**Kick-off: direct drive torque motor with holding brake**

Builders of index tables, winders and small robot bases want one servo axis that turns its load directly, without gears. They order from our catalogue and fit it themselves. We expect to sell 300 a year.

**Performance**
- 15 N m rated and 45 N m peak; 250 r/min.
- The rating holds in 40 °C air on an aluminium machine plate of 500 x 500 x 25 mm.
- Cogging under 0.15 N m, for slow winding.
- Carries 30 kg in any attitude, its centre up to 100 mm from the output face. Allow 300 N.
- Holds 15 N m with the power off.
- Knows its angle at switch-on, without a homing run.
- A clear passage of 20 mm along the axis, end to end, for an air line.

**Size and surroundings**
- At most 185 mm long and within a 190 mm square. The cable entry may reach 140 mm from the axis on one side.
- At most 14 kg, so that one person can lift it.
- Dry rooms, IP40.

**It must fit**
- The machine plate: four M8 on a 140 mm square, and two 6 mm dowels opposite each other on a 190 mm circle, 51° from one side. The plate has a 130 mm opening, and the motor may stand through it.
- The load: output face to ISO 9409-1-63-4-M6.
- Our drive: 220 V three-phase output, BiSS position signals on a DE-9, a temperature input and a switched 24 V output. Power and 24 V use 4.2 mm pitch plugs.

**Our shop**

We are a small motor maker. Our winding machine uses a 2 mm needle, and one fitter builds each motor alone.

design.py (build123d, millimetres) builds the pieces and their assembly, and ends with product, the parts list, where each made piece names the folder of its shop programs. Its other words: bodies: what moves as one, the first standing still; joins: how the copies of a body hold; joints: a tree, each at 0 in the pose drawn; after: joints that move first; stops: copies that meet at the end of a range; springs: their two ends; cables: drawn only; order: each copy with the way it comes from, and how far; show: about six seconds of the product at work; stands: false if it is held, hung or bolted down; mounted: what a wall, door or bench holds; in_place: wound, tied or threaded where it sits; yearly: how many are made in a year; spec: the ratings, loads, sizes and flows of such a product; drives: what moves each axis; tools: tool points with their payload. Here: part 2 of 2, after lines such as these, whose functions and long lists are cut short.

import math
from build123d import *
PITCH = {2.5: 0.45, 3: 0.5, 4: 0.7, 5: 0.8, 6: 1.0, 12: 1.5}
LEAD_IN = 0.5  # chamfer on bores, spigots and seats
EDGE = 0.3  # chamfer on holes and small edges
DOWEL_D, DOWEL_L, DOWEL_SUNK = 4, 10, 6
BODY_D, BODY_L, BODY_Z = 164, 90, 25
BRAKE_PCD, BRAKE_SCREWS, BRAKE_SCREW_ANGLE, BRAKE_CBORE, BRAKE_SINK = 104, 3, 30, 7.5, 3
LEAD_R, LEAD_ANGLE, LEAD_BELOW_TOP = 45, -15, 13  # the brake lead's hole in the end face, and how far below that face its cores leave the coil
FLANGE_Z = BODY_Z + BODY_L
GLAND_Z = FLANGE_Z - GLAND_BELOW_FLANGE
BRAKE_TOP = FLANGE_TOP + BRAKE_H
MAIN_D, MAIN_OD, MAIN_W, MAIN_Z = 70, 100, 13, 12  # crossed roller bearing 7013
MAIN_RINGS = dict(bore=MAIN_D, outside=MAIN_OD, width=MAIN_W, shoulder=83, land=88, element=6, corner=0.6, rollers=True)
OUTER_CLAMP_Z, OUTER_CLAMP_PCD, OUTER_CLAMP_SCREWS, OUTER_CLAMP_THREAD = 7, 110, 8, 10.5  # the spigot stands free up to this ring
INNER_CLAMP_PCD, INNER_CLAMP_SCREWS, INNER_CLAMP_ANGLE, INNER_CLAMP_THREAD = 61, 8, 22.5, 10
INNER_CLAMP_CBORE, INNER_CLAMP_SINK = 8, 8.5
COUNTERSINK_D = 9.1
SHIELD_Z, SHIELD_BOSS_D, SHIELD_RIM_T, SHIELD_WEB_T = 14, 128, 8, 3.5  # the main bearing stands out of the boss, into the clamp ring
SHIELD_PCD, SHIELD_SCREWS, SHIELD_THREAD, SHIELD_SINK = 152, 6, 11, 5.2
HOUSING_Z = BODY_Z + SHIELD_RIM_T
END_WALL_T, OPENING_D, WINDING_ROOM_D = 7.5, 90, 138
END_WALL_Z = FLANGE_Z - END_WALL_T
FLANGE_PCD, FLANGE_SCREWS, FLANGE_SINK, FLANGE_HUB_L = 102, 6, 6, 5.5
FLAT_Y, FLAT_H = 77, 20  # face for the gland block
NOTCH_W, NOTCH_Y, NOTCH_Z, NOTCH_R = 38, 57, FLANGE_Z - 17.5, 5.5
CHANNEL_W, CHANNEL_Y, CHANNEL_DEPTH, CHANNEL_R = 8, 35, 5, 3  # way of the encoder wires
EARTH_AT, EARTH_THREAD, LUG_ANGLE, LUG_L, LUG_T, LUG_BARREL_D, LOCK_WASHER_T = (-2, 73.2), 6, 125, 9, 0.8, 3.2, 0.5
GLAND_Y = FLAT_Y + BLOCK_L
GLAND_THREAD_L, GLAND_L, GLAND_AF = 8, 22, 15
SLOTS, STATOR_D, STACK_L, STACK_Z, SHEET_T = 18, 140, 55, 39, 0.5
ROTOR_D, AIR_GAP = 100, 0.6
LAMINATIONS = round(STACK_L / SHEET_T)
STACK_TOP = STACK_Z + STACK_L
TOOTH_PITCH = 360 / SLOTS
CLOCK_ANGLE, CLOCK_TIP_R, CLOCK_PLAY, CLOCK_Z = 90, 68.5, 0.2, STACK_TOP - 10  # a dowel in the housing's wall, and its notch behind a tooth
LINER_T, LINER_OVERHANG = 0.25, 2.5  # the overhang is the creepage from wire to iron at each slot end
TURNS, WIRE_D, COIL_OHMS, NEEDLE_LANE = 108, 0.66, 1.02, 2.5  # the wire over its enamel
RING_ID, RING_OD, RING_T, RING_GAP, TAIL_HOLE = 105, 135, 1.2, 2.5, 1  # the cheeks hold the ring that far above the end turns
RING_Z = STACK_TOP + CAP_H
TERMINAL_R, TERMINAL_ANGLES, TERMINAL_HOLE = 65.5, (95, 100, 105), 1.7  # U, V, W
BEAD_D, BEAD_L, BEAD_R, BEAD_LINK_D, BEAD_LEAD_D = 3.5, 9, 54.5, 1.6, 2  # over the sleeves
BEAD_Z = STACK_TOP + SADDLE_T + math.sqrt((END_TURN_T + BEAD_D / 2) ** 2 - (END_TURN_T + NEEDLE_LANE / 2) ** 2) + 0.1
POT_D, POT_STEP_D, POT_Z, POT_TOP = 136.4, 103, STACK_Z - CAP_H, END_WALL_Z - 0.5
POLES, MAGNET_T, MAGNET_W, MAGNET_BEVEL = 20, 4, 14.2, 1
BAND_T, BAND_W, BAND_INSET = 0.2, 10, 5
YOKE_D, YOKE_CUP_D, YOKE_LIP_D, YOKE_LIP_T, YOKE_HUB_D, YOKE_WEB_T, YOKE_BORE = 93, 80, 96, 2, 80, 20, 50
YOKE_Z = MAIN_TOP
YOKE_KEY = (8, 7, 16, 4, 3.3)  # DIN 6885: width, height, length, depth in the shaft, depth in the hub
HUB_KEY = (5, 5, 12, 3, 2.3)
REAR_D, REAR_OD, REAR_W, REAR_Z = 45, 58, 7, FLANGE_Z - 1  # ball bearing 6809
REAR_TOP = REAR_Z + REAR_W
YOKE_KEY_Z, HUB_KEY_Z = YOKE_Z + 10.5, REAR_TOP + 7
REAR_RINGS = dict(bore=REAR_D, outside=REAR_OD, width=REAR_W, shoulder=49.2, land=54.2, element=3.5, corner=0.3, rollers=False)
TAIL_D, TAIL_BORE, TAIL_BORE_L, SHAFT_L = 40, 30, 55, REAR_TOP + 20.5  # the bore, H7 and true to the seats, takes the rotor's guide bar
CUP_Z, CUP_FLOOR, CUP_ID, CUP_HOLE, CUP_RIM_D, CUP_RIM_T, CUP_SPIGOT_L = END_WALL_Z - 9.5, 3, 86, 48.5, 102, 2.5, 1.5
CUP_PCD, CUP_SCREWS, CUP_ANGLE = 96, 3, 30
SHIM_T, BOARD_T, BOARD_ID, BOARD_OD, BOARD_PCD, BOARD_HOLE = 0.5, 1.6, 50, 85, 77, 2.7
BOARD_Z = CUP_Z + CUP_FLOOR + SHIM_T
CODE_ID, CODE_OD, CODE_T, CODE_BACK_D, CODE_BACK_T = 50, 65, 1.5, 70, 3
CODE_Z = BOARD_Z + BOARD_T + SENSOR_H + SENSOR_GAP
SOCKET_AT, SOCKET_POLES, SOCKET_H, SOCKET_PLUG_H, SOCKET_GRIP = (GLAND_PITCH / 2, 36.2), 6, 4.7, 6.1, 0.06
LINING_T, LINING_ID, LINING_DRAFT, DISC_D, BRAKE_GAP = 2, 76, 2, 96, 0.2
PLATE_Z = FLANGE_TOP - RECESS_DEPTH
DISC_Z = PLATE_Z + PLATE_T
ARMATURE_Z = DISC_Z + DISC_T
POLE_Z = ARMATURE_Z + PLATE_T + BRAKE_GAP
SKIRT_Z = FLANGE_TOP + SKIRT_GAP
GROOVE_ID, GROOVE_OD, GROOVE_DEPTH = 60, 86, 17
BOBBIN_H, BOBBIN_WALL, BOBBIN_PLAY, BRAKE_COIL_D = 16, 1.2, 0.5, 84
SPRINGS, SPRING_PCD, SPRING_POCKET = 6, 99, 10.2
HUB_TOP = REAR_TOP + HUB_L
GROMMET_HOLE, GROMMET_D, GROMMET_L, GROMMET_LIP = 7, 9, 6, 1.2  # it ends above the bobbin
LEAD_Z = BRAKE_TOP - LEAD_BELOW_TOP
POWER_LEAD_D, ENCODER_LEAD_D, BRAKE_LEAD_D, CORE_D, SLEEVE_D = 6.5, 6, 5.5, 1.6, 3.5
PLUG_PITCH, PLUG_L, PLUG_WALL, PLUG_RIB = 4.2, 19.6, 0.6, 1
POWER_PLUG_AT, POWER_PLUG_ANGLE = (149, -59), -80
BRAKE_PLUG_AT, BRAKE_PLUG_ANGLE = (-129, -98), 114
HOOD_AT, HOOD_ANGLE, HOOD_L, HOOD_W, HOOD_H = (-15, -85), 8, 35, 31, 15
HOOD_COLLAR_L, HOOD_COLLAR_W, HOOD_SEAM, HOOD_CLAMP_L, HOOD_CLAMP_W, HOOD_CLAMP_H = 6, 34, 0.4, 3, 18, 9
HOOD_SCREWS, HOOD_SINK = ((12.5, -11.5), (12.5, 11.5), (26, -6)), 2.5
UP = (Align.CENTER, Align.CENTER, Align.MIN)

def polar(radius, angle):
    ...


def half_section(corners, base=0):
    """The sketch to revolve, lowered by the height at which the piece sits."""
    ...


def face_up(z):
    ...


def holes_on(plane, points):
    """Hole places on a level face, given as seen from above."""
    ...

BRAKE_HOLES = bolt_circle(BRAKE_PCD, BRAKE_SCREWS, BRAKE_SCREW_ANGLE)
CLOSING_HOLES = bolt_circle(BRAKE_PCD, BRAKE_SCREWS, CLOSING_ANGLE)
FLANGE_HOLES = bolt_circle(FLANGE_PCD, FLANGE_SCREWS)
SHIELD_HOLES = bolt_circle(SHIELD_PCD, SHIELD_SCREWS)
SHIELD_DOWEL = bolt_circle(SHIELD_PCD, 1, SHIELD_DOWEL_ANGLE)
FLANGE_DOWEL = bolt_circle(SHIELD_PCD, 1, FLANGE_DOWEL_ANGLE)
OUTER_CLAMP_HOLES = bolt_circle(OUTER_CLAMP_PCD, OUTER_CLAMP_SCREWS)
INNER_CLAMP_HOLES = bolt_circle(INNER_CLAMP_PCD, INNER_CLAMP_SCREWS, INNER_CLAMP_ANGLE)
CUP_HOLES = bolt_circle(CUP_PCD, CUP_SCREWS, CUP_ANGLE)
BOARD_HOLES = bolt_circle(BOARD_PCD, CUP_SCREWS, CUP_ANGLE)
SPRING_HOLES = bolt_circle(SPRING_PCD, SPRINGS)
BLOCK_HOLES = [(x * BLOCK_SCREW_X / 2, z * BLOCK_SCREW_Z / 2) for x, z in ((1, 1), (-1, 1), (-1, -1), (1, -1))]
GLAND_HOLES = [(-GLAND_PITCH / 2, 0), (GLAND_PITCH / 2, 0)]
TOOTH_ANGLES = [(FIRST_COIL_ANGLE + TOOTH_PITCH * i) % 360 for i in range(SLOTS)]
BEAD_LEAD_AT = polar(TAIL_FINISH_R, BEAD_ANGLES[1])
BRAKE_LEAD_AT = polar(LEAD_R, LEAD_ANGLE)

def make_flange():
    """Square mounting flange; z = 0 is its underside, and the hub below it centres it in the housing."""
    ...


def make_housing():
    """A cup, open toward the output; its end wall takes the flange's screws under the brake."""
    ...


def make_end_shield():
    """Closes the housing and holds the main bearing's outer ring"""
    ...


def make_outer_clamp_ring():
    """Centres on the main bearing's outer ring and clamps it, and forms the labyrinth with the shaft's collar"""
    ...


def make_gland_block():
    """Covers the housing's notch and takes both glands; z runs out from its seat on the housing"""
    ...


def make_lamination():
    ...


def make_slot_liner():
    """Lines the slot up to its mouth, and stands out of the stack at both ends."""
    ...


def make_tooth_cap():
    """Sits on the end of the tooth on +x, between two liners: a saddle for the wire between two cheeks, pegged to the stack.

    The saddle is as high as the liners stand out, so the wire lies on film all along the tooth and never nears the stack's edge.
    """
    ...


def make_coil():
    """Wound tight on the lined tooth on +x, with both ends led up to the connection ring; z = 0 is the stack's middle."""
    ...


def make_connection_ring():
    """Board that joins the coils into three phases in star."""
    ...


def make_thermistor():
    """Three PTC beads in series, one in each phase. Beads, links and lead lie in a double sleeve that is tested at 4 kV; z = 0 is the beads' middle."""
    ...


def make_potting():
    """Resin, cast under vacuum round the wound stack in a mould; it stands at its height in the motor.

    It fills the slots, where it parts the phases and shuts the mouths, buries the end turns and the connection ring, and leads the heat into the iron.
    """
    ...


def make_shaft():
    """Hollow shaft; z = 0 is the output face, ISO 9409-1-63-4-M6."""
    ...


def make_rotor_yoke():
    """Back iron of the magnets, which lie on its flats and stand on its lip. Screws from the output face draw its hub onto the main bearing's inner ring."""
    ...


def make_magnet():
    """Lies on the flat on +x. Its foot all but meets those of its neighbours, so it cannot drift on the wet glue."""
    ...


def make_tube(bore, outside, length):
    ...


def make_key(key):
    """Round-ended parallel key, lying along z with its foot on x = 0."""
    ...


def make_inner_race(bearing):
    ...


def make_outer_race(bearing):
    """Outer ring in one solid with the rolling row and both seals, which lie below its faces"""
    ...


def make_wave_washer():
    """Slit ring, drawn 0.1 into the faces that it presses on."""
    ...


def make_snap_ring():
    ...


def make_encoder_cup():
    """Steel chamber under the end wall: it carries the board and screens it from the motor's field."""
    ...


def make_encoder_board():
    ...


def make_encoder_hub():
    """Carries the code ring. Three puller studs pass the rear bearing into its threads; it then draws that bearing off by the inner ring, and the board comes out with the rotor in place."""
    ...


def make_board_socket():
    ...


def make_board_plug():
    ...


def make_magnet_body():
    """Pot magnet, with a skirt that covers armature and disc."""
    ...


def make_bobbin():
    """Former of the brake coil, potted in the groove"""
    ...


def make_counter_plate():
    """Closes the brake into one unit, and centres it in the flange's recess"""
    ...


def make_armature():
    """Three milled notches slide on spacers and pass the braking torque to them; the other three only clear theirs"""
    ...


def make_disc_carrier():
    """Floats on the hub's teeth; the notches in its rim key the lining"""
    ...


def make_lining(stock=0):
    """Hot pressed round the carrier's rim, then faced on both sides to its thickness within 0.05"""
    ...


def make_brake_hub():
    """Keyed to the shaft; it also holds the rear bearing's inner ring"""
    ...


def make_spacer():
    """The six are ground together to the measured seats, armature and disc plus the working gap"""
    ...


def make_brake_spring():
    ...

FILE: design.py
# ================================================================ bought fittings and plugs
def make_grommet():
    with BuildPart() as grommet:
        revolve(half_section([(BRAKE_LEAD_D, -GROMMET_L), (GROMMET_HOLE, -GROMMET_L, EDGE), (GROMMET_HOLE, 0), (GROMMET_D, 0),
                              (GROMMET_D, GROMMET_LIP, LEAD_IN), (BRAKE_LEAD_D, GROMMET_LIP)]), Axis.Z)
    return grommet.part


def make_gland():
    """Brass gland with a domed nut; z = 0 is the face that bears on the block. Its insert, which grips the lead, is not drawn"""
    with BuildPart() as gland:
        with Locations((0, 0, -GLAND_THREAD_L)):
            Cylinder(6, GLAND_THREAD_L + GLAND_L / 2, align=UP)
        with Locations((0, 0, GLAND_L / 2)):
            Cylinder(GLAND_AF / 2, GLAND_L / 2, align=UP)
        fillet(gland.edges().sort_by(Axis.Z)[-1], 3.4)
        for z, height in ((0, 3.5), (7, 10)):
            with BuildSketch(face_up(z)):
                RegularPolygon(GLAND_AF / 2 + 0.05, 6, major_radius=False)
                Circle(GLAND_AF / 2 + 0.8, mode=Mode.INTERSECT)
            extrude(amount=height)
        Hole(POWER_LEAD_D / 2)
    return gland.part


def make_earth_lug():
    with BuildPart() as lug:
        with BuildSketch():
            Circle(3)
            Rectangle(LUG_L - 4, 2.6, align=(Align.MIN, Align.CENTER))
            Circle(1.6, mode=Mode.SUBTRACT)
        extrude(amount=LUG_T)
        with BuildSketch(Plane.YZ.offset(LUG_L)), Locations((0, LUG_BARREL_D / 2 + 0.05)):
            Circle(LUG_BARREL_D / 2)
            Circle(CORE_D / 2, mode=Mode.SUBTRACT)
        extrude(amount=-4.5)
    return lug.part


def plug_poles(layers):
    """(y, z) of each contact of a 4.2 mm pitch receptacle that lies on its side."""
    return [(y * PLUG_PITCH / 2, PLUG_WALL + (k + 0.5) * PLUG_PITCH) for k in range(layers) for y in (-1, 1)]


def make_plug(layers):
    """Receptacle along +x from its wire end, with its latch on +y."""
    width, height = 2 * PLUG_PITCH + 2 * PLUG_WALL, layers * PLUG_PITCH + 2 * PLUG_WALL
    with BuildPart() as plug:
        Box(PLUG_L / 2, width, height, align=(Align.MIN, Align.CENTER, Align.MIN))
        with BuildSketch(Plane.YZ.offset(PLUG_L / 2)), Locations(*plug_poles(layers)):
            RectangleRounded(3.7, 3.7, 0.6)
        extrude(amount=PLUG_L / 2)
        with BuildSketch(Plane.YZ.offset(PLUG_L)), Locations(*plug_poles(layers)):
            Rectangle(2.2, 2.2)
        extrude(amount=-PLUG_L / 2, mode=Mode.SUBTRACT)
        with BuildSketch(face_up(height / 2)), Locations((0, width / 2)):
            Polygon((7, 0), (9, 0), (9, 2), (14, 2), (14, 0.7), (15.5, 0.7), (17, 2.2), (17, 3.2), (1, 3.6), (1, 2.4), (7, 2), align=None)
        extrude(amount=1.7, both=True)
        # grip rib at the wire end
        with Locations((0, -width / 2)):
            Box(PLUG_RIB, PLUG_RIB, height, align=(Align.MIN, Align.MAX, Align.MIN))
    return plug.part


def make_hood():
    """Hood of the DE-9 plug; x runs from the shell to the cable."""
    with BuildPart() as hood:
        with BuildSketch() as outline:
            Polygon((0, -HOOD_W / 2), (18, -HOOD_W / 2), (HOOD_L, -12), (HOOD_L, 12), (18, HOOD_W / 2), (0, HOOD_W / 2), align=None)
            fillet([v for v in outline.vertices() if v.X > 0], 1.5)
        extrude(amount=HOOD_H)
        chamfer(hood.edges().group_by(Axis.Z)[0] + hood.edges().group_by(Axis.Z)[-1], 1)
        # collar round the shell, and the seam between the two halves
        with BuildSketch(Plane.YZ), Locations((0, HOOD_H / 2)):
            RectangleRounded(HOOD_COLLAR_W, HOOD_H, 1)
        extrude(amount=HOOD_COLLAR_L)
        with BuildSketch(face_up((HOOD_H - HOOD_SEAM) / 2)):
            with Locations((HOOD_COLLAR_L, 0)):
                Rectangle(HOOD_L, HOOD_COLLAR_W, align=(Align.MIN, Align.CENTER))
            offset(outline.sketch, -HOOD_SEAM, mode=Mode.SUBTRACT)
        extrude(amount=HOOD_SEAM, mode=Mode.SUBTRACT)
        with holes_on(face_up(HOOD_H), HOOD_SCREWS):
            CounterBoreHole(1.25, 2.8, HOOD_SINK, HOOD_H - 1)
    return hood.part


def make_lead_clamp():
    """Steel clamp that grips the lead where it leaves the hood."""
    with BuildPart() as clamp:
        with BuildSketch(Plane.YZ):
            RectangleRounded(HOOD_CLAMP_W, HOOD_CLAMP_H, 2)
            Circle(ENCODER_LEAD_D / 2, mode=Mode.SUBTRACT)
        extrude(amount=HOOD_CLAMP_L)
    return clamp.part


def make_shell():
    """Steel shell of the DE-9 plug (IEC 60807-3) with its two jack screws."""
    with BuildPart() as shell:
        with BuildSketch(Plane.YZ):
            RectangleRounded(30.8, 12.5, 1)
        extrude(amount=-0.8)
        with BuildSketch(Plane.YZ) as mouth:
            Trapezoid(18.4, 9.2, 80)
            fillet(mouth.vertices(), 2.5)
            offset(amount=-0.5, mode=Mode.SUBTRACT)
            with Locations((-12.5, 0), (12.5, 0)):
                Circle(1.4)
            for count, z in ((5, -1.42), (4, 1.42)):
                with Locations((0, z)), GridLocations(2.77, 0, count, 1):
                    Circle(0.5)
        extrude(amount=-6.5)
    return shell.part


# ================================================================ standard screws and pins, z = 0 under the head, or on top of a countersunk one
HEADS = {"ISO4762": {2.5: (4.5, 2.5, 2), 3: (5.5, 3, 2.5), 4: (7, 4, 3), 5: (8.5, 5, 4)},
         "ISO10642": {4: (8.96, 2.48, 2.5)}, "ISO7045": {2.5: (5, 2.1, 0)}}  # head diameter, height, key


def make_screw(standard, size, length):
    head_d, head_h, key = HEADS[standard][size]
    top = 0 if standard == "ISO10642" else head_h
    head = {"ISO4762": [(size, 0), (head_d, 0), (head_d, top, size / 10)], "ISO10642": [(size, -head_h), (head_d, 0)]}.get(standard, [(size, 0), (head_d, 0), (head_d, top)])
    with BuildPart() as screw:
        revolve(half_section([(0, -length), (size, -length, size / 10), *head, (0, top)]), Axis.Z)
        if standard == "ISO7045":
            fillet(screw.edges().filter_by(GeomType.CIRCLE).sort_by(Axis.Z)[-1], 1.2)
        with BuildSketch(face_up(top)):
            if key:
                RegularPolygon(key / 2, 6, major_radius=False)
            else:
                Rectangle(2.6, 0.6)
                Rectangle(0.6, 2.6)
        extrude(amount=-0.55 * head_h, mode=Mode.SUBTRACT)
    return screw.part


def make_dowel():
    with BuildPart() as dowel:
        Cylinder(DOWEL_D / 2, DOWEL_L, align=UP)
        chamfer(dowel.edges().filter_by(GeomType.CIRCLE), 0.4)
    return dowel.part


# ================================================================ places
def at_holes(points, z, head_down=False):
    return [Location((x, y, z), (180 * head_down, 0, 0)) for x, y in points]


def turned_to(angle, z):
    return Location((0, 0, z), (0, 0, angle))


def on_block(x, z, y):
    """A place on the gland block's axis, facing away from the motor."""
    return Location((x, y, GLAND_Z + z), (-90, 0, 0))


POWER_PLUG = Location((*POWER_PLUG_AT, 0), (0, 0, POWER_PLUG_ANGLE))
BRAKE_PLUG = Location((*BRAKE_PLUG_AT, 0), (0, 0, BRAKE_PLUG_ANGLE))
HOOD = Location((*HOOD_AT, 0), (0, 0, HOOD_ANGLE))
BOBBIN_Z = POLE_Z + GROOVE_DEPTH - BOBBIN_H
LINER_PLACES = [turned_to(angle + TOOTH_PITCH / 2, STACK_Z - LINER_OVERHANG) for angle in TOOTH_ANGLES]
CAP_PLACES = [turned_to(angle, STACK_TOP) for angle in TOOTH_ANGLES] + [turned_to(angle, STACK_Z) * Rot(X=180) for angle in TOOTH_ANGLES]
COIL_PLACES = [turned_to(angle, STACK_Z + STACK_L / 2) for angle in TOOTH_ANGLES]

if __name__ == "__main__":
    lamination, liner, cap, coil, magnet = make_lamination(), make_slot_liner(), make_tooth_cap(), make_coil(), make_magnet()
    band, spacer, spring = make_tube(ROTOR_D - 2 * BAND_T, ROTOR_D, BAND_W), make_spacer(), make_brake_spring()
    gland, dowel, shim = make_gland(), make_dowel(), make_tube(2.7, 6, SHIM_T)
    flange_screw, shield_screw = make_screw("ISO4762", 5, 10), make_screw("ISO4762", 5, 12)
    outer_screw, inner_screw = make_screw("ISO10642", 4, 16), make_screw("ISO4762", 4, 25)
    cup_screw, board_screw, hood_screw = make_screw("ISO4762", 2.5, 8), make_screw("ISO4762", 2.5, 5), make_screw("ISO7045", 2.5, 10)
    block_screw, brake_screw, closing_screw = make_screw("ISO4762", 3, 30), make_screw("ISO4762", 4, 45), make_screw("ISO4762", 4, 35)
    assembly = Compound(children=[
        Pos(Z=HOUSING_Z) * make_housing(),  # Housing-1
        Pos(Z=FLANGE_Z) * make_flange(),  # Flange-1
        *[place * flange_screw for place in at_holes(FLANGE_HOLES, PLATE_Z - FLANGE_SINK)],  # Flange screw
        Pos(Z=SHIELD_Z) * make_end_shield(),  # End shield-1
        *[place * shield_screw for place in at_holes(SHIELD_HOLES, BODY_Z + SHIELD_SINK, True)],  # Shield screw
        *[place * dowel for place in at_holes(SHIELD_DOWEL, HOUSING_Z + DOWEL_SUNK - DOWEL_L) + at_holes(FLANGE_DOWEL, FLANGE_Z - DOWEL_SUNK)],  # Dowel
        turned_to(CLOCK_ANGLE, CLOCK_Z) * Location((CLOCK_TIP_R, 0, 0), (0, 90, 0)) * dowel,  # Dowel-3
        Pos(Z=MAIN_Z) * make_outer_race(MAIN_RINGS),  # Main bearing outer ring-1
        Pos(Z=MAIN_Z) * make_inner_race(MAIN_RINGS),  # Main bearing inner ring-1
        Pos(Z=OUTER_CLAMP_Z) * make_outer_clamp_ring(),  # Outer clamp ring-1
        *[place * outer_screw for place in at_holes(OUTER_CLAMP_HOLES, OUTER_CLAMP_Z + (COUNTERSINK_D - 8.96) / 2, True)],  # Outer clamp screw
        Pos(Z=0) * make_shaft(),  # Shaft-1
        *[place * inner_screw for place in at_holes(INNER_CLAMP_HOLES, INNER_CLAMP_SINK, True)],  # Inner clamp screw
        Pos(YOKE_BORE / 2 - YOKE_KEY[3], 0, YOKE_KEY_Z) * make_key(YOKE_KEY),  # Yoke key-1
        Pos(Z=YOKE_Z) * make_rotor_yoke(),  # Rotor yoke-1
        *[turned_to(360 * i / POLES, STACK_Z) * magnet for i in range(0, POLES, 2)],  # North magnet
        *[turned_to(360 * i / POLES, STACK_Z) * magnet for i in range(1, POLES, 2)],  # South magnet
        *[Pos(Z=z) * band for z in (STACK_Z + BAND_INSET, STACK_TOP - BAND_INSET - BAND_W)],  # Rotor band
        *[Pos(Z=STACK_Z + i * SHEET_T) * lamination for i in range(LAMINATIONS)],  # Stator lamination
        *[place * liner for place in LINER_PLACES],  # Slot liner
        *[place * cap for place in CAP_PLACES],  # Tooth cap
        *[place * coil for place in COIL_PLACES],  # Stator coil
        Pos(Z=BEAD_Z) * make_thermistor(),  # Thermistor-1
        Pos(Z=RING_Z) * make_connection_ring(),  # Connection ring-1
        Pos(Z=0) * make_potting(),  # Stator potting-1
        Pos(Z=CUP_Z) * make_encoder_cup(),  # Encoder cup-1
        *[place * cup_screw for place in at_holes(CUP_HOLES, END_WALL_Z - CUP_RIM_T, True)],  # Cup screw
        *[place * shim for place in at_holes(BOARD_HOLES, BOARD_Z - SHIM_T)],  # Board shim
        Pos(Z=BOARD_Z) * make_encoder_board(),  # Encoder board-1
        *[place * board_screw for place in at_holes(BOARD_HOLES, BOARD_Z + BOARD_T)],  # Board screw
        Pos(*SOCKET_AT, BOARD_Z + BOARD_T) * make_board_socket(),  # Board socket-1
        Pos(*SOCKET_AT, BOARD_Z + BOARD_T) * make_board_plug(),  # Board plug-1
        Pos(Z=CODE_Z) * make_encoder_hub(),  # Encoder hub-1
        Pos(Z=CODE_Z) * make_tube(CODE_ID, CODE_OD, CODE_T),  # Encoder ring-1
        Pos(Z=REAR_Z) * make_inner_race(REAR_RINGS),  # Rear bearing inner ring-1
        Pos(Z=REAR_Z) * make_outer_race(REAR_RINGS),  # Rear bearing outer ring-1
        Pos(Z=REAR_TOP) * make_wave_washer(),  # Wave washer-1
        Pos(TAIL_D / 2 - HUB_KEY[3], 0, HUB_KEY_Z) * make_key(HUB_KEY),  # Hub key-1
        Pos(Z=REAR_TOP) * make_brake_hub(),  # Brake hub-1
        Pos(Z=HUB_TOP) * make_snap_ring(),  # Snap ring-1
        Pos(Z=PLATE_Z) * make_counter_plate(),  # Counter plate-1
        Pos(Z=DISC_Z + LINING_T) * make_disc_carrier(),  # Disc carrier-1
        Pos(Z=DISC_Z) * make_lining(),  # Brake lining-1
        Pos(Z=ARMATURE_Z) * make_armature(),  # Armature-1
        *[place * spacer for place in at_holes(BRAKE_HOLES + CLOSING_HOLES, DISC_Z)],  # Spacer
        *[place * closing_screw for place in at_holes(CLOSING_HOLES, PLATE_Z, True)],  # Closing screw
        *[place * spring for place in at_holes(SPRING_HOLES, POLE_Z - BRAKE_GAP)],  # Brake spring
        Pos(Z=SKIRT_Z) * make_magnet_body(),  # Magnet body-1
        Pos(Z=BOBBIN_Z) * make_bobbin(),  # Bobbin-1
        Pos(Z=BOBBIN_Z + BOBBIN_WALL) * make_tube(GROOVE_ID + BOBBIN_PLAY + 2 * BOBBIN_WALL, BRAKE_COIL_D, BOBBIN_H - 2 * BOBBIN_WALL),  # Brake coil-1
        Pos(*BRAKE_LEAD_AT, BRAKE_TOP) * make_grommet(),  # Grommet-1
        *[place * brake_screw for place in at_holes(BRAKE_HOLES, BRAKE_TOP - BRAKE_SINK)],  # Brake screw
        Location((*EARTH_AT, NOTCH_Z), (0, 0, LUG_ANGLE)) * make_earth_lug(),  # Earth lug-1
        Pos(*EARTH_AT, NOTCH_Z + LUG_T) * make_tube(3.2, 7, LOCK_WASHER_T),  # Earth washer-1
        Pos(*EARTH_AT, NOTCH_Z + LUG_T + LOCK_WASHER_T) * make_screw("ISO4762", 3, 6),  # Earth screw-1
        on_block(0, 0, FLAT_Y) * make_gland_block(),  # Gland block-1
        *[on_block(x, z, GLAND_Y) * block_screw for x, z in BLOCK_HOLES],  # Block screw
        *[on_block(x, z, GLAND_Y) * gland for x, z in GLAND_HOLES],  # Gland
        POWER_PLUG * make_plug(2),  # Power plug-1
        BRAKE_PLUG * make_plug(1),  # Brake plug-1
        HOOD * make_hood(),  # Encoder plug hood-1
        HOOD * Pos(Z=HOOD_H / 2) * make_shell(),  # Encoder plug shell-1
        HOOD * Pos(HOOD_L, 0, HOOD_H / 2) * make_lead_clamp(),  # Encoder plug clamp-1
        *[HOOD * place * hood_screw for place in at_holes(HOOD_SCREWS, HOOD_H - HOOD_SINK)],  # Hood screw
    ])


# ================================================================ wiring
def cable(d, finish, points):
    """A cable on the frame through (x, y, z) or ((x, y, z), direction); a point without one heads from its neighbour to the next."""
    places = [Vector(p[0]) if len(p) == 2 else Vector(p) for p in points]
    through = []
    for i, point in enumerate(points):
        way = Vector(point[1]) if len(point) == 2 else (places[i] - places[i - 1]).normalized() + (places[i + 1] - places[i]).normalized()
        through.append(["frame", [round(v, 2) for v in places[i]], [round(v, 3) for v in way.normalized()]])
    return {"d": d, "finish": finish, "through": through}


def beside(place, x, y, z):
    """A point given in a plug's own coordinates."""
    return tuple((place * Pos(x, y, z)).position)


def heading(angle):
    return (*polar(1, angle), 0)


def in_jacket(gland, radius, angle):
    """Where a core enters its lead's jacket, at the inner end of a gland."""
    across, up = polar(radius, angle)
    return (GLAND_HOLES[gland][0] + across, GLAND_Y - GLAND_THREAD_L, GLAND_Z + up), BACK


BACK, RISE = (0, 1, 0), (0, 0, 1)
CORE_COLOURS = ("#e0703c plastic", "white plastic", "#b02820 plastic", "#7fa32e plastic")  # U, V, W, earth
POWER_JACKET_END, BRAKE_JACKET_END = (146, -36, 4.8), (-120, -114, 2.8)


def leads():
    tips = [((x, GLAND_Y + GLAND_L + 1, GLAND_Z), BACK) for x, _ in GLAND_HOLES]
    return [
        cable(POWER_LEAD_D, "#3c3a40 rubber", [in_jacket(0, 0, 0), tips[0], (-4, 138, 96), (11, 148, 85), (43, 159, 61), (76, 155, 35), (109, 111, 14), (119, 76, 8),
                                               (128, 36, 4), (137, -3, 3.5), (POWER_JACKET_END, heading(-76))]),
        cable(ENCODER_LEAD_D, "#2c2b30 rubber", [in_jacket(1, 0, 0), tips[1], (22, 137, 93), (41, 140, 76), (60, 139, 58), (93, 106, 31), (112, 46, 13), (111, 7, 6),
                                                 (85, -42, 3.5), (66, -60, 4), (46, -73, 6), (beside(HOOD, HOOD_L, 0, HOOD_H / 2), heading(HOOD_ANGLE + 180))]),
        cable(BRAKE_LEAD_D, "black rubber", [((*BRAKE_LEAD_AT, BRAKE_TOP - GROMMET_L), RISE),
                                             ((*BRAKE_LEAD_AT, BRAKE_TOP + GROMMET_LIP), RISE), (47.3, -13.8, 177.8), ((56.5, -19.2, 182.2), heading(-30)),
                                             (76, -33, 166), (84, -51, 142), (86, -67, 122),
                                             (84, -82, 105), (80, -97, 76), (71, -113, 44), (52, -135, 14), (24, -154, 4), (-7, -163, 3), (-38, -163, 3), (-69, -157, 3),
                                             (-97, -140, 3), (BRAKE_JACKET_END, heading(122))]),
    ]


def cores():
    """The single wires at both ends of the leads."""
    wires = []
    for angle, lay, colour in zip(TERMINAL_ANGLES, (20, 90, 160), CORE_COLOURS):
        x, y = polar(TERMINAL_R, angle)
        wires.append(cable(CORE_D, colour, [((x, y, RING_Z + RING_T), RISE), ((x, y, POT_TOP), RISE), ((x, y + 5.5, POT_TOP + 5.5), BACK), in_jacket(0, 1.7, lay)]))
    lug = Vector(*EARTH_AT, NOTCH_Z + LUG_BARREL_D / 2) + Vector(heading(LUG_ANGLE)) * LUG_L
    wires.append(cable(CORE_D, CORE_COLOURS[3], [(tuple(lug), heading(LUG_ANGLE)), in_jacket(0, 1.7, 290)]))
    # Where they share the notch and the gland block with the phases, the encoder's wires and the thermistor's pair each run in a 4 kV silicone glass sleeve.
    sleeve = Vector(SOCKET_AT[0], OPENING_D / 2 + 3, FLANGE_Z - CHANNEL_DEPTH / 2)
    for i, colour in enumerate(("red", "black", "blue", "white", "green", "yellow")):
        x, (across, up) = SOCKET_AT[0] + i - (SOCKET_POLES - 1) / 2, polar(0.9, (180, 120, 240, 60, 300, 0)[i])
        wires.append(cable(0.8, colour + " plastic", [((x, SOCKET_AT[1], BOARD_Z + BOARD_T + SOCKET_PLUG_H), RISE), ((x, SOCKET_AT[1] + 3.5, sleeve.Z), BACK),
                                                      (tuple(sleeve + Vector(across, 0, up)), BACK)]))
    wires.append(cable(SLEEVE_D, "#b5532f rubber", [(tuple(sleeve), BACK), ((sleeve.X, NOTCH_Y + 5, sleeve.Z), BACK), in_jacket(1, 1, 90)]))
    wires.append(cable(BEAD_LEAD_D, "#b5532f rubber", [((*BEAD_LEAD_AT, POT_TOP), RISE), ((BEAD_LEAD_AT[0], BEAD_LEAD_AT[1] + 4, POT_TOP + 2.5), BACK), in_jacket(1, 1.8, 270)]))
    for plug, angle, layers, end, colours in ((POWER_PLUG, POWER_PLUG_ANGLE, 2, POWER_JACKET_END, CORE_COLOURS[::-1]),
                                              (BRAKE_PLUG, BRAKE_PLUG_ANGLE, 1, BRAKE_JACKET_END, ("black plastic",) * 2)):
        middle = PLUG_WALL + layers * PLUG_PITCH / 2
        for (y, z), colour in zip(plug_poles(layers), colours):
            start = Vector(end) + Vector(heading(angle + 90)) * y / 2 + Vector(RISE) * (z - middle) / 2
            wires.append(cable(CORE_D, colour, [(tuple(start), heading(angle + 5)), (beside(plug, 0, y, z), heading(angle))]))
    for y in (-1, 1):
        wires.append(cable(CORE_D, "black plastic", [(beside(turned_to(LEAD_ANGLE, 0), BRAKE_COIL_D / 2, y, LEAD_Z), heading(LEAD_ANGLE)),
                                                     (beside(turned_to(LEAD_ANGLE, 0), LEAD_R, y, BRAKE_TOP - GROMMET_L), RISE)]))
    return wires


# ================================================================ product
def copies(name, count, first=1):
    return [f"{name}-{i}" for i in range(first, first + count)]


def put(names, way, travel):
    return {"put": [names] if isinstance(names, str) else names, "from": list(way), "travel": travel}


def made(folder, material, finish, **more):
    return {"folder": folder, "material": material, "finish": finish, **more}


def bought(name, material, finish, grams, **more):
    return {"bought": name, "material": material, "finish": finish, "grams": grams, **more}


def thread(size, start, end, male=False):
    return {"male": male, "d": size, "pitch": PITCH[size], "from": list(start), "to": list(end)}


ABOVE, BELOW, RIGHT = (0, 0, 1), (0, 0, -1), (1, 0, 0)
STACK, LINERS, COILS = copies("Stator lamination", LAMINATIONS), copies("Slot liner", SLOTS), copies("Stator coil", SLOTS)
UPPER_CAPS, LOWER_CAPS = copies("Tooth cap", SLOTS), copies("Tooth cap", SLOTS, SLOTS + 1)
NORTH, SOUTH, BANDS = copies("North magnet", POLES // 2), copies("South magnet", POLES // 2), copies("Rotor band", 2)
MAIN_BEARING, REAR_BEARING = "crossed roller bearing RB7013 UU C0 P5, 70 x 100 x 13", "ball bearing 6809-2RS, 45 x 58 x 7"
ENCODER_PLUG = "D-sub DE-9 plug with hood"
MAGNET = f"NdFeB N42SH loaf magnet {STACK_L} x {MAGNET_W} x {MAGNET_T}"

product = {
    "name": "Direct drive torque motor 160, 45 N m, with holding brake",
    "yearly": 300,
    "pieces": {
        "Housing": made("housing", "aluminium 6061-T6", "aluminium"),
        "Flange": made("flange", "aluminium 6061-T6", "#2b2c36 anodised aluminium"),
        "End shield": made("end_shield", "aluminium 6061-T6", "aluminium"),
        "Gland block": made("gland_block", "aluminium 6061-T6", "aluminium"),
        "Outer clamp ring": made("outer_clamp_ring", "steel C45", "blackened steel"),
        "Shaft": made("shaft", "alloy steel 42CrMo4", "blackened steel"),
        "Rotor yoke": made("rotor_yoke", "mild steel S235", "steel"),
        "Stator lamination": made("stator_lamination", "electrical steel M400-50A", "steel"),
        "Slot liner": made("slot_liner", "PET", "#efe6c8 plastic"),
        "Tooth cap": made("tooth_cap", "PBT-GF30 V0", "#e8e2d0 plastic"),
        "Connection ring": made("connection_ring", "FR4", "green plastic"),
        "Encoder cup": made("encoder_cup", "mild steel S235", "zinc steel"),
        "Encoder board": made("encoder_board", "FR4", "green plastic"),
        "Encoder hub": made("encoder_hub", "free-cutting steel 11SMnPb30", "blackened steel"),
        "Magnet body": made("magnet_body", "mild steel S235", "zinc steel"),
        "Bobbin": made("bobbin", "PA12", "white plastic"),
        "Brake spring": made("brake_spring", "spring steel", "steel"),
        "Armature": made("armature", "mild steel S235", "blackened steel"),
        "Counter plate": made("counter_plate", "steel C45", "blackened steel"),
        "Disc carrier": made("disc_carrier", "stainless steel 304", "steel"),
        "Brake lining": made("brake_lining", "bakelite", "#4a3428 plastic"),
        "Brake hub": made("brake_hub", "steel C45", "blackened steel"),
        "Spacer": made("spacer", "stainless steel 303", "steel"),
        "Stator coil": bought(f"enamelled copper winding wire 0.6 mm, {TURNS} turns, {COIL_OHMS} ohm", "copper", "copper", 42),
        "Stator potting": bought("epoxy potting resin, filled, 1 W/m K, class F, 20 kV/mm, V0", "epoxy", "#3b2a22 plastic", 215),
        "Brake coil": bought("enamelled copper winding wire 0.4 mm, 730 turns, 24 V 25 W", "copper", "copper", 190),
        "North magnet": bought(MAGNET + ", north outward", "NdFeB", "nickel", 22),
        "South magnet": bought(MAGNET + ", south outward", "NdFeB", "nickel", 22),
        "Rotor band": bought("glass fibre banding tape 10 x 0.2", "glass fibre", "#d8c890 plastic", 1.2),
        "Main bearing outer ring": bought(MAIN_BEARING, "bearing steel 100Cr6", "steel", 215),
        "Main bearing inner ring": bought(MAIN_BEARING, "bearing steel 100Cr6", "steel", 135),
        "Rear bearing outer ring": bought(REAR_BEARING, "bearing steel 100Cr6", "steel", 25),
        "Rear bearing inner ring": bought(REAR_BEARING, "bearing steel 100Cr6", "steel", 15),
        "Wave washer": bought("wave spring washer 52 x 57.5 x 0.6, 4 waves, free height 2.6", "spring steel", "steel", 2.2, flexible=True),
        "Snap ring": bought("snap ring (circlip) SW 40", "spring steel", "blackened steel", 3.4, flexible=True),
        "Yoke key": bought("parallel key DIN 6885 A 8 x 7 x 16", "steel C45", "steel", 6.3),
        "Hub key": bought("parallel key DIN 6885 A 5 x 5 x 12", "steel C45", "steel", 2.1),
        "Encoder ring": bought("magnetic nonius code ring 50 x 65 x 1.5, 64 and 63 pole pairs", "ferrite", "#3a302c plastic", 8),
        "Thermistor": bought("PTC thermistor triplet 110 C, DIN 44082, reinforced insulation 4 kV", "PET", "blue plastic", 2),
        "Board socket": bought("Pico-Clasp socket 501331-0607, 6 poles, 105 C", "PA6", "#e8e0c8 plastic", 0.2),
        "Board plug": bought("Pico-Clasp plug 501330-0600, 6 poles, 105 C", "PA6", "white plastic", 0.1),
        "Gland": bought("cable gland M12 x 1.5, nickel-plated brass, for 3 to 6.5 mm", "brass", "chrome", 14,
                        threads=[thread(12, (0, 0, 0), (0, 0, -GLAND_THREAD_L), True)]),
        "Grommet": bought("sleeve grommet 5.5 x 7", "rubber CR", "black rubber", 0.3),
        "Earth lug": bought("crimp ring terminal M3, 0.75 mm2", "copper", "tin", 0.5),
        "Power plug": bought("Mini-Fit Jr 5557 receptacle plug, 4 poles, 600 V 9 A", "PA6", "#33323a plastic", 3),
        "Brake plug": bought("Mini-Fit Jr 5557 receptacle plug, 2 poles, 600 V 9 A", "PA6", "#e9e5d8 plastic", 1.5),
        "Encoder plug hood": bought(ENCODER_PLUG, "ABS", "black plastic", 9,
                                    threads=[thread(2.5, (x, y, HOOD_H - HOOD_SINK), (x, y, 1)) for x, y in HOOD_SCREWS]),
        "Encoder plug shell": bought(ENCODER_PLUG, "steel", "nickel", 4),
        "Encoder plug clamp": bought(ENCODER_PLUG, "steel", "nickel", 2),
        "Hood screw": {"bought": "ISO7045 M2.5x10", "finish": "zinc steel"},
        "Brake screw": {"bought": "ISO4762 M4x45", "finish": "blackened steel"},
        "Closing screw": {"bought": "ISO4762 M4x35"},
        "Flange screw": {"bought": "ISO4762 M5x10"},
        "Shield screw": {"bought": "ISO4762 M5x12"},
        "Outer clamp screw": {"bought": "ISO10642 M4x16"},
        "Inner clamp screw": {"bought": "ISO4762 M4x25"},
        "Cup screw": {"bought": "ISO4762 M2.5x8"},
        "Board screw": {"bought": "ISO4762 M2.5x5"},
        "Block screw": {"bought": "ISO4762 M3x30"},
        "Earth screw": {"bought": "ISO4762 M3x6"},
        "Earth washer": {"bought": "DIN137 M3"},
        "Board shim": {"bought": "ISO7089 M2.5"},  # picked from 0.2 to 0.8 thick to set the sensor's gap; drawn at the middle size
        "Dowel": {"bought": "ISO2338 4x10"},
    },
    "bodies": {
        "frame": ["Housing-1", "Flange-1"],
        "rotor": ["Shaft-1", "Main bearing inner ring-1", *copies("Inner clamp screw", INNER_CLAMP_SCREWS), "Yoke key-1", "Rotor yoke-1",
                  *NORTH, *SOUTH, *BANDS, "Encoder hub-1", "Encoder ring-1", "Rear bearing inner ring-1", "Hub key-1", "Brake hub-1", "Snap ring-1",
                  "Disc carrier-1", "Brake lining-1"],
        "armature": ["Armature-1"],
    },

    # Every screw of the motor but the earth screw is set with thread locker, which is not listed as a join
    "joins": [
        *[[a, b, "glue"] for a, b in zip(STACK, STACK[1:])],  # bonding varnish, baked under pressure
        *[[sheet, "Housing-1", "glue"] for sheet in STACK],  # epoxy, cured at 80 C so that the warm housing never pulls on it
        *[[liner, STACK[0], "glue"] for liner in LINERS],
        *[[cap, STACK[-1], "glue"] for cap in UPPER_CAPS],
        *[[cap, STACK[0], "glue"] for cap in LOWER_CAPS],
        *[[coil, cap, "glue"] for coil, cap in zip(COILS + COILS, UPPER_CAPS + LOWER_CAPS)],
        *[[coil, "Connection ring-1", "solder"] for coil in COILS],
        *[[name, "Stator potting-1", "glue"] for name in ("Thermistor-1", "Connection ring-1", STACK[0], STACK[-1], *COILS)],
        *[[magnet, "Rotor yoke-1", "glue"] for magnet in NORTH + SOUTH],
        *[[band, magnet, "glue"] for band in BANDS for magnet in NORTH + SOUTH],
        *[[dowel, "Housing-1", "press"] for dowel in copies("Dowel", 3)],
        ["Main bearing inner ring-1", "Shaft-1", "press"],
        ["Rear bearing inner ring-1", "Shaft-1", "press"],
        ["Encoder hub-1", "Shaft-1", "press"],
        ["Encoder ring-1", "Encoder hub-1", "glue"],
        ["Board socket-1", "Encoder board-1", "solder"],
        ["Board plug-1", "Board socket-1", "press"],  # its latch is not drawn
        ["Brake lining-1", "Disc carrier-1", "overmould"],
        ["Brake coil-1", "Bobbin-1", "glue"],
        ["Bobbin-1", "Magnet body-1", "glue"],  # the resin that pots the groove, and the cores in the lead's hole, is not drawn
        ["Grommet-1", "Magnet body-1", "glue"],  # the lead is glued into the grommet too, so that a pull on it spares the cores
    ],
    "joints": [
        {"name": "output", "type": "hinge", "on": "frame", "moves": "rotor", "at": [0, 0, MAIN_Z + MAIN_W / 2], "axis": [0, 0, 1], "after": {"brake release": BRAKE_GAP}},
        {"name": "brake release", "type": "slide", "on": "frame", "moves": "armature", "at": [0, 0, ARMATURE_Z], "axis": [0, 0, 1], "range": [0, BRAKE_GAP]},
    ],
    "stops": [{"joint": "brake release", "at": 0, "between": ["Armature-1", "Brake lining-1"]},
              {"joint": "brake release", "at": BRAKE_GAP, "between": ["Armature-1", "Magnet body-1"]}],
    "springs": [{"copy": name, "from": ["armature", [x, y, POLE_Z - BRAKE_GAP]], "to": ["frame", [x, y, POLE_Z + GROOVE_DEPTH]]}
                for name, (x, y) in zip(copies("Brake spring", SPRINGS), SPRING_HOLES)],
    # 7.5 N m an ampere with warm magnets: 2 A rated up to 250 r/min, 6.3 A peak up to about 200 r/min. All coils and magnets drive; one of each is named
    # The rating holds in 40 C air with the flange bolted to the machine, or to an aluminium plate of 500 x 500 x 25: 94 W of warm copper loss, 20 W of brake
    #   and 12 W of iron and bearings leave at 4 W/K, so housing and encoder reach about 72 C and the potted winding, at 2.7 K/W a coil, 86 C.
    #   In free air it gives 11 N m. The thermistors trip at 110 C, before the encoder's parts reach their 105 C.
    # The brake holds 6 x 164 N x 2 faces x 43 mm x friction: 25 N m at 0.3, the least of a new lining, which is 1.7 times the rated torque, and still 17 N m at 0.2.
    #   It is a holding brake; the drive does the stopping. Against 985 N of springs its warm coil pulls 1350 N, and 1100 N at 21.6 V across a gap of 0.25.
    #   It is switched, so it is no servo axis.
    "drives": [{"joint": "output", "by": [COILS[0], NORTH[0]], "rated": 15, "peak": 45, "speed": 1500, "brake": True}],
    "tools": [{"on": "Shaft-1", "at": [0, 0, 0], "payload_kg": 30}],
    # The servo drive, the 24 V supply, the brake relay and the stop button stand in a cabinet; the leads end at their plugs.
    # Motor rail: drive, with its 10 A mains fuse and its overcurrent trip, 3 x 220 V, 2 A rated and 6.3 A peak -> black plug (9 A)
    #   -> power lead 4 x 0.75 mm2 -> connection ring -> coils in star.
    #   The fourth core is the earth, on the lug in the housing; flange, end shield and gland block bear on the housing with bare faces.
    # Encoder rail: drive, 5 V 0.15 A -> DE-9 -> encoder lead, four screened pairs -> board plug -> encoder board (BiSS clock and data on RS-422).
    #   The fourth pair takes the three thermistors, in series, to the drive's temperature input. Their sleeves part them safely from the winding, IEC 61800-5-1.
    # Brake rail: 24 V 1.05 A, fused at 2 A, from the relay on the drive's brake output, with a varistor across it
    #   -> white plug -> brake lead 2 x 0.5 mm2 -> brake coil.
    # Stop button: the drive slows the axis, the relay drops the brake, and the safe torque off input cuts the motor rail.
    "cables": leads() + cores(),
    "order": [
        put("Housing-1", ABOVE, 100),
        put("Dowel-1", BELOW, 15),
        put("Dowel-2", ABOVE, 15),
        put("Dowel-3", heading(CLOCK_ANGLE), 20),  # pressed in until it meets a gauge in the bore
        put("Encoder cup-1", BELOW, 90),
        put(copies("Cup screw", CUP_SCREWS), BELOW, 90),
        {"group": "stator", "steps": [
            *[put(sheet, ABOVE, 10) for sheet in STACK],
            put(LINERS, ABOVE, 70),
            put(UPPER_CAPS, ABOVE, 10),
            put(LOWER_CAPS, BELOW, 10),
            {"put": COILS, "in_place": "wound"},
            put("Thermistor-1", ABOVE, 10),
            put("Connection ring-1", ABOVE, 10),  # the phase cores are soldered to it first, on the bench, and clipped to 0.5 under it
            {"put": ["Stator potting-1"], "in_place": "poured"}]},
        put("@stator", BELOW, 90),  # cores first; it reaches its shoulder only with its notch on the dowel
        {"group": "magnet wheel", "steps": [
            put("Rotor yoke-1", ABOVE, 70),
            put(NORTH, ABOVE, 70),
            put(SOUTH, ABOVE, 70),
            {"put": BANDS, "in_place": "wound"}]},
        {"group": "spindle", "steps": [
            put("Shaft-1", ABOVE, 140),
            put("Yoke key-1", RIGHT, 60),
            put(["Main bearing inner ring-1", "Main bearing outer ring-1"], ABOVE, 135),
            put("End shield-1", ABOVE, 135),
            put("Outer clamp ring-1", BELOW, 15),
            put(copies("Outer clamp screw", OUTER_CLAMP_SCREWS), BELOW, 20),  # crosswise, in steps, to 2 N m
            put("@magnet wheel", ABOVE, 125),
            put(copies("Inner clamp screw", INNER_CLAMP_SCREWS), BELOW, 30)]},
        # The magnets pull hard, so the rotor goes in and comes out on a fixture: a guide bar in the shaft's 30 H7 bore runs in a bush that is bolted
        # into the housing's opening, and holds it within 0.1 of the axis; three M6 x 100 in the shield's jacking threads let it in against the pull.
        put("@spindle", BELOW, 120),
        put(copies("Shield screw", SHIELD_SCREWS), BELOW, 40),
        # The sensor's height is measured from the shaft's shoulder, and shimmed, before the code wheel goes on.
        put(copies("Board shim", CUP_SCREWS), ABOVE, 25),
        {"group": "read head", "steps": [put("Encoder board-1", ABOVE, 15), put("Board socket-1", ABOVE, 15)]},
        put("@read head", ABOVE, 45),
        put(copies("Board screw", CUP_SCREWS), ABOVE, 25),
        {"group": "code wheel", "steps": [put("Encoder hub-1", ABOVE, 10), put("Encoder ring-1", BELOW, 10)]},
        put("@code wheel", ABOVE, 45),
        put(["Rear bearing inner ring-1", "Rear bearing outer ring-1"], ABOVE, 40),
        put("Hub key-1", RIGHT, 70),
        put("Earth lug-1", ABOVE, 25),
        put("Earth washer-1", ABOVE, 25),
        put("Earth screw-1", ABOVE, 30),
        # The leads are drawn through the glands as the block goes on, and get their plugs last.
        {"group": "lead entry", "steps": [put("Gland block-1", BACK, 20), put(copies("Gland", 2), BACK, 15)]},
        put("@lead entry", BACK, 20),
        put(copies("Block screw", 4), BACK, 35),
        put("Board plug-1", ABOVE, 20),
        put("Wave washer-1", ABOVE, 25),
        put("Flange-1", ABOVE, 40),  # it settles on the rear bearing within its pilot's play, and is then tightened
        put(copies("Flange screw", FLANGE_SCREWS), ABOVE, 35),
        put("Brake hub-1", ABOVE, 25),
        put("Snap ring-1", ABOVE, 10),
        {"group": "friction disc", "steps": [put("Disc carrier-1", ABOVE, 10), put("Brake lining-1", ABOVE, 10)]},
        {"group": "wound bobbin", "steps": [put("Bobbin-1", ABOVE, 20), {"put": ["Brake coil-1"], "in_place": "wound"}]},
        # The brake is built lying on its outer face, on a block with room for the lead, so springs and spacers stand in their pockets. With the springs still free the closing screws
        # have 6 mm of thread, and draw it shut in turns. Gap and torque are checked on the closed unit, which also comes off as one.
        {"group": "brake", "steps": [
            put("Magnet body-1", ABOVE, 45),
            put("@wound bobbin", BELOW, 40),
            put("Grommet-1", ABOVE, 15),
            put(copies("Brake spring", SPRINGS), BELOW, 40),
            put(copies("Spacer", 2 * BRAKE_SCREWS), BELOW, 25),
            put("Armature-1", BELOW, 25),
            put("@friction disc", BELOW, 20),
            put("Counter plate-1", BELOW, 15),
            put(copies("Closing screw", BRAKE_SCREWS), BELOW, 45)]},
        put("@brake", ABOVE, 30),  # with its coil fed, so that the disc finds the hub's teeth
        put(copies("Brake screw", BRAKE_SCREWS), ABOVE, 55),  # 2 N m
        put(["Power plug-1", "Brake plug-1"], ABOVE, 20),
        {"group": "encoder plug", "steps": [put(["Encoder plug hood-1", "Encoder plug shell-1", "Encoder plug clamp-1"], ABOVE, 20), put(copies("Hood screw", len(HOOD_SCREWS)), ABOVE, 15)]},
        put("@encoder plug", (0, -1, 0), 40),
    ],
    "show": [
        {"move": {"brake release": BRAKE_GAP}, "seconds": 0.4},
        *[{"move": {"output": 90 * step}, "seconds": 0.8} for step in range(1, 5)],
        {"move": {"output": 0}, "seconds": 2},
        {"move": {"brake release": 0}, "seconds": 0.4},
    ],
    "stands": False,  # it rests on its output face on the bench, and is bolted by its flange to work
    "mounted": ["Flange-1"],
    "spec": {"grams": 12000, "volts": 220, "watts": 500, "ip": 40, "mates": [["Shaft-1", "PCD 63"], ["Flange-1", "holes 140"]],
             "loads": [{"joint": "output", "newton_metres": 45}, {"on": "Shaft-1", "newtons": 300, "way": [0, 0, -1], "at": [0, 0, 0]}]},
}
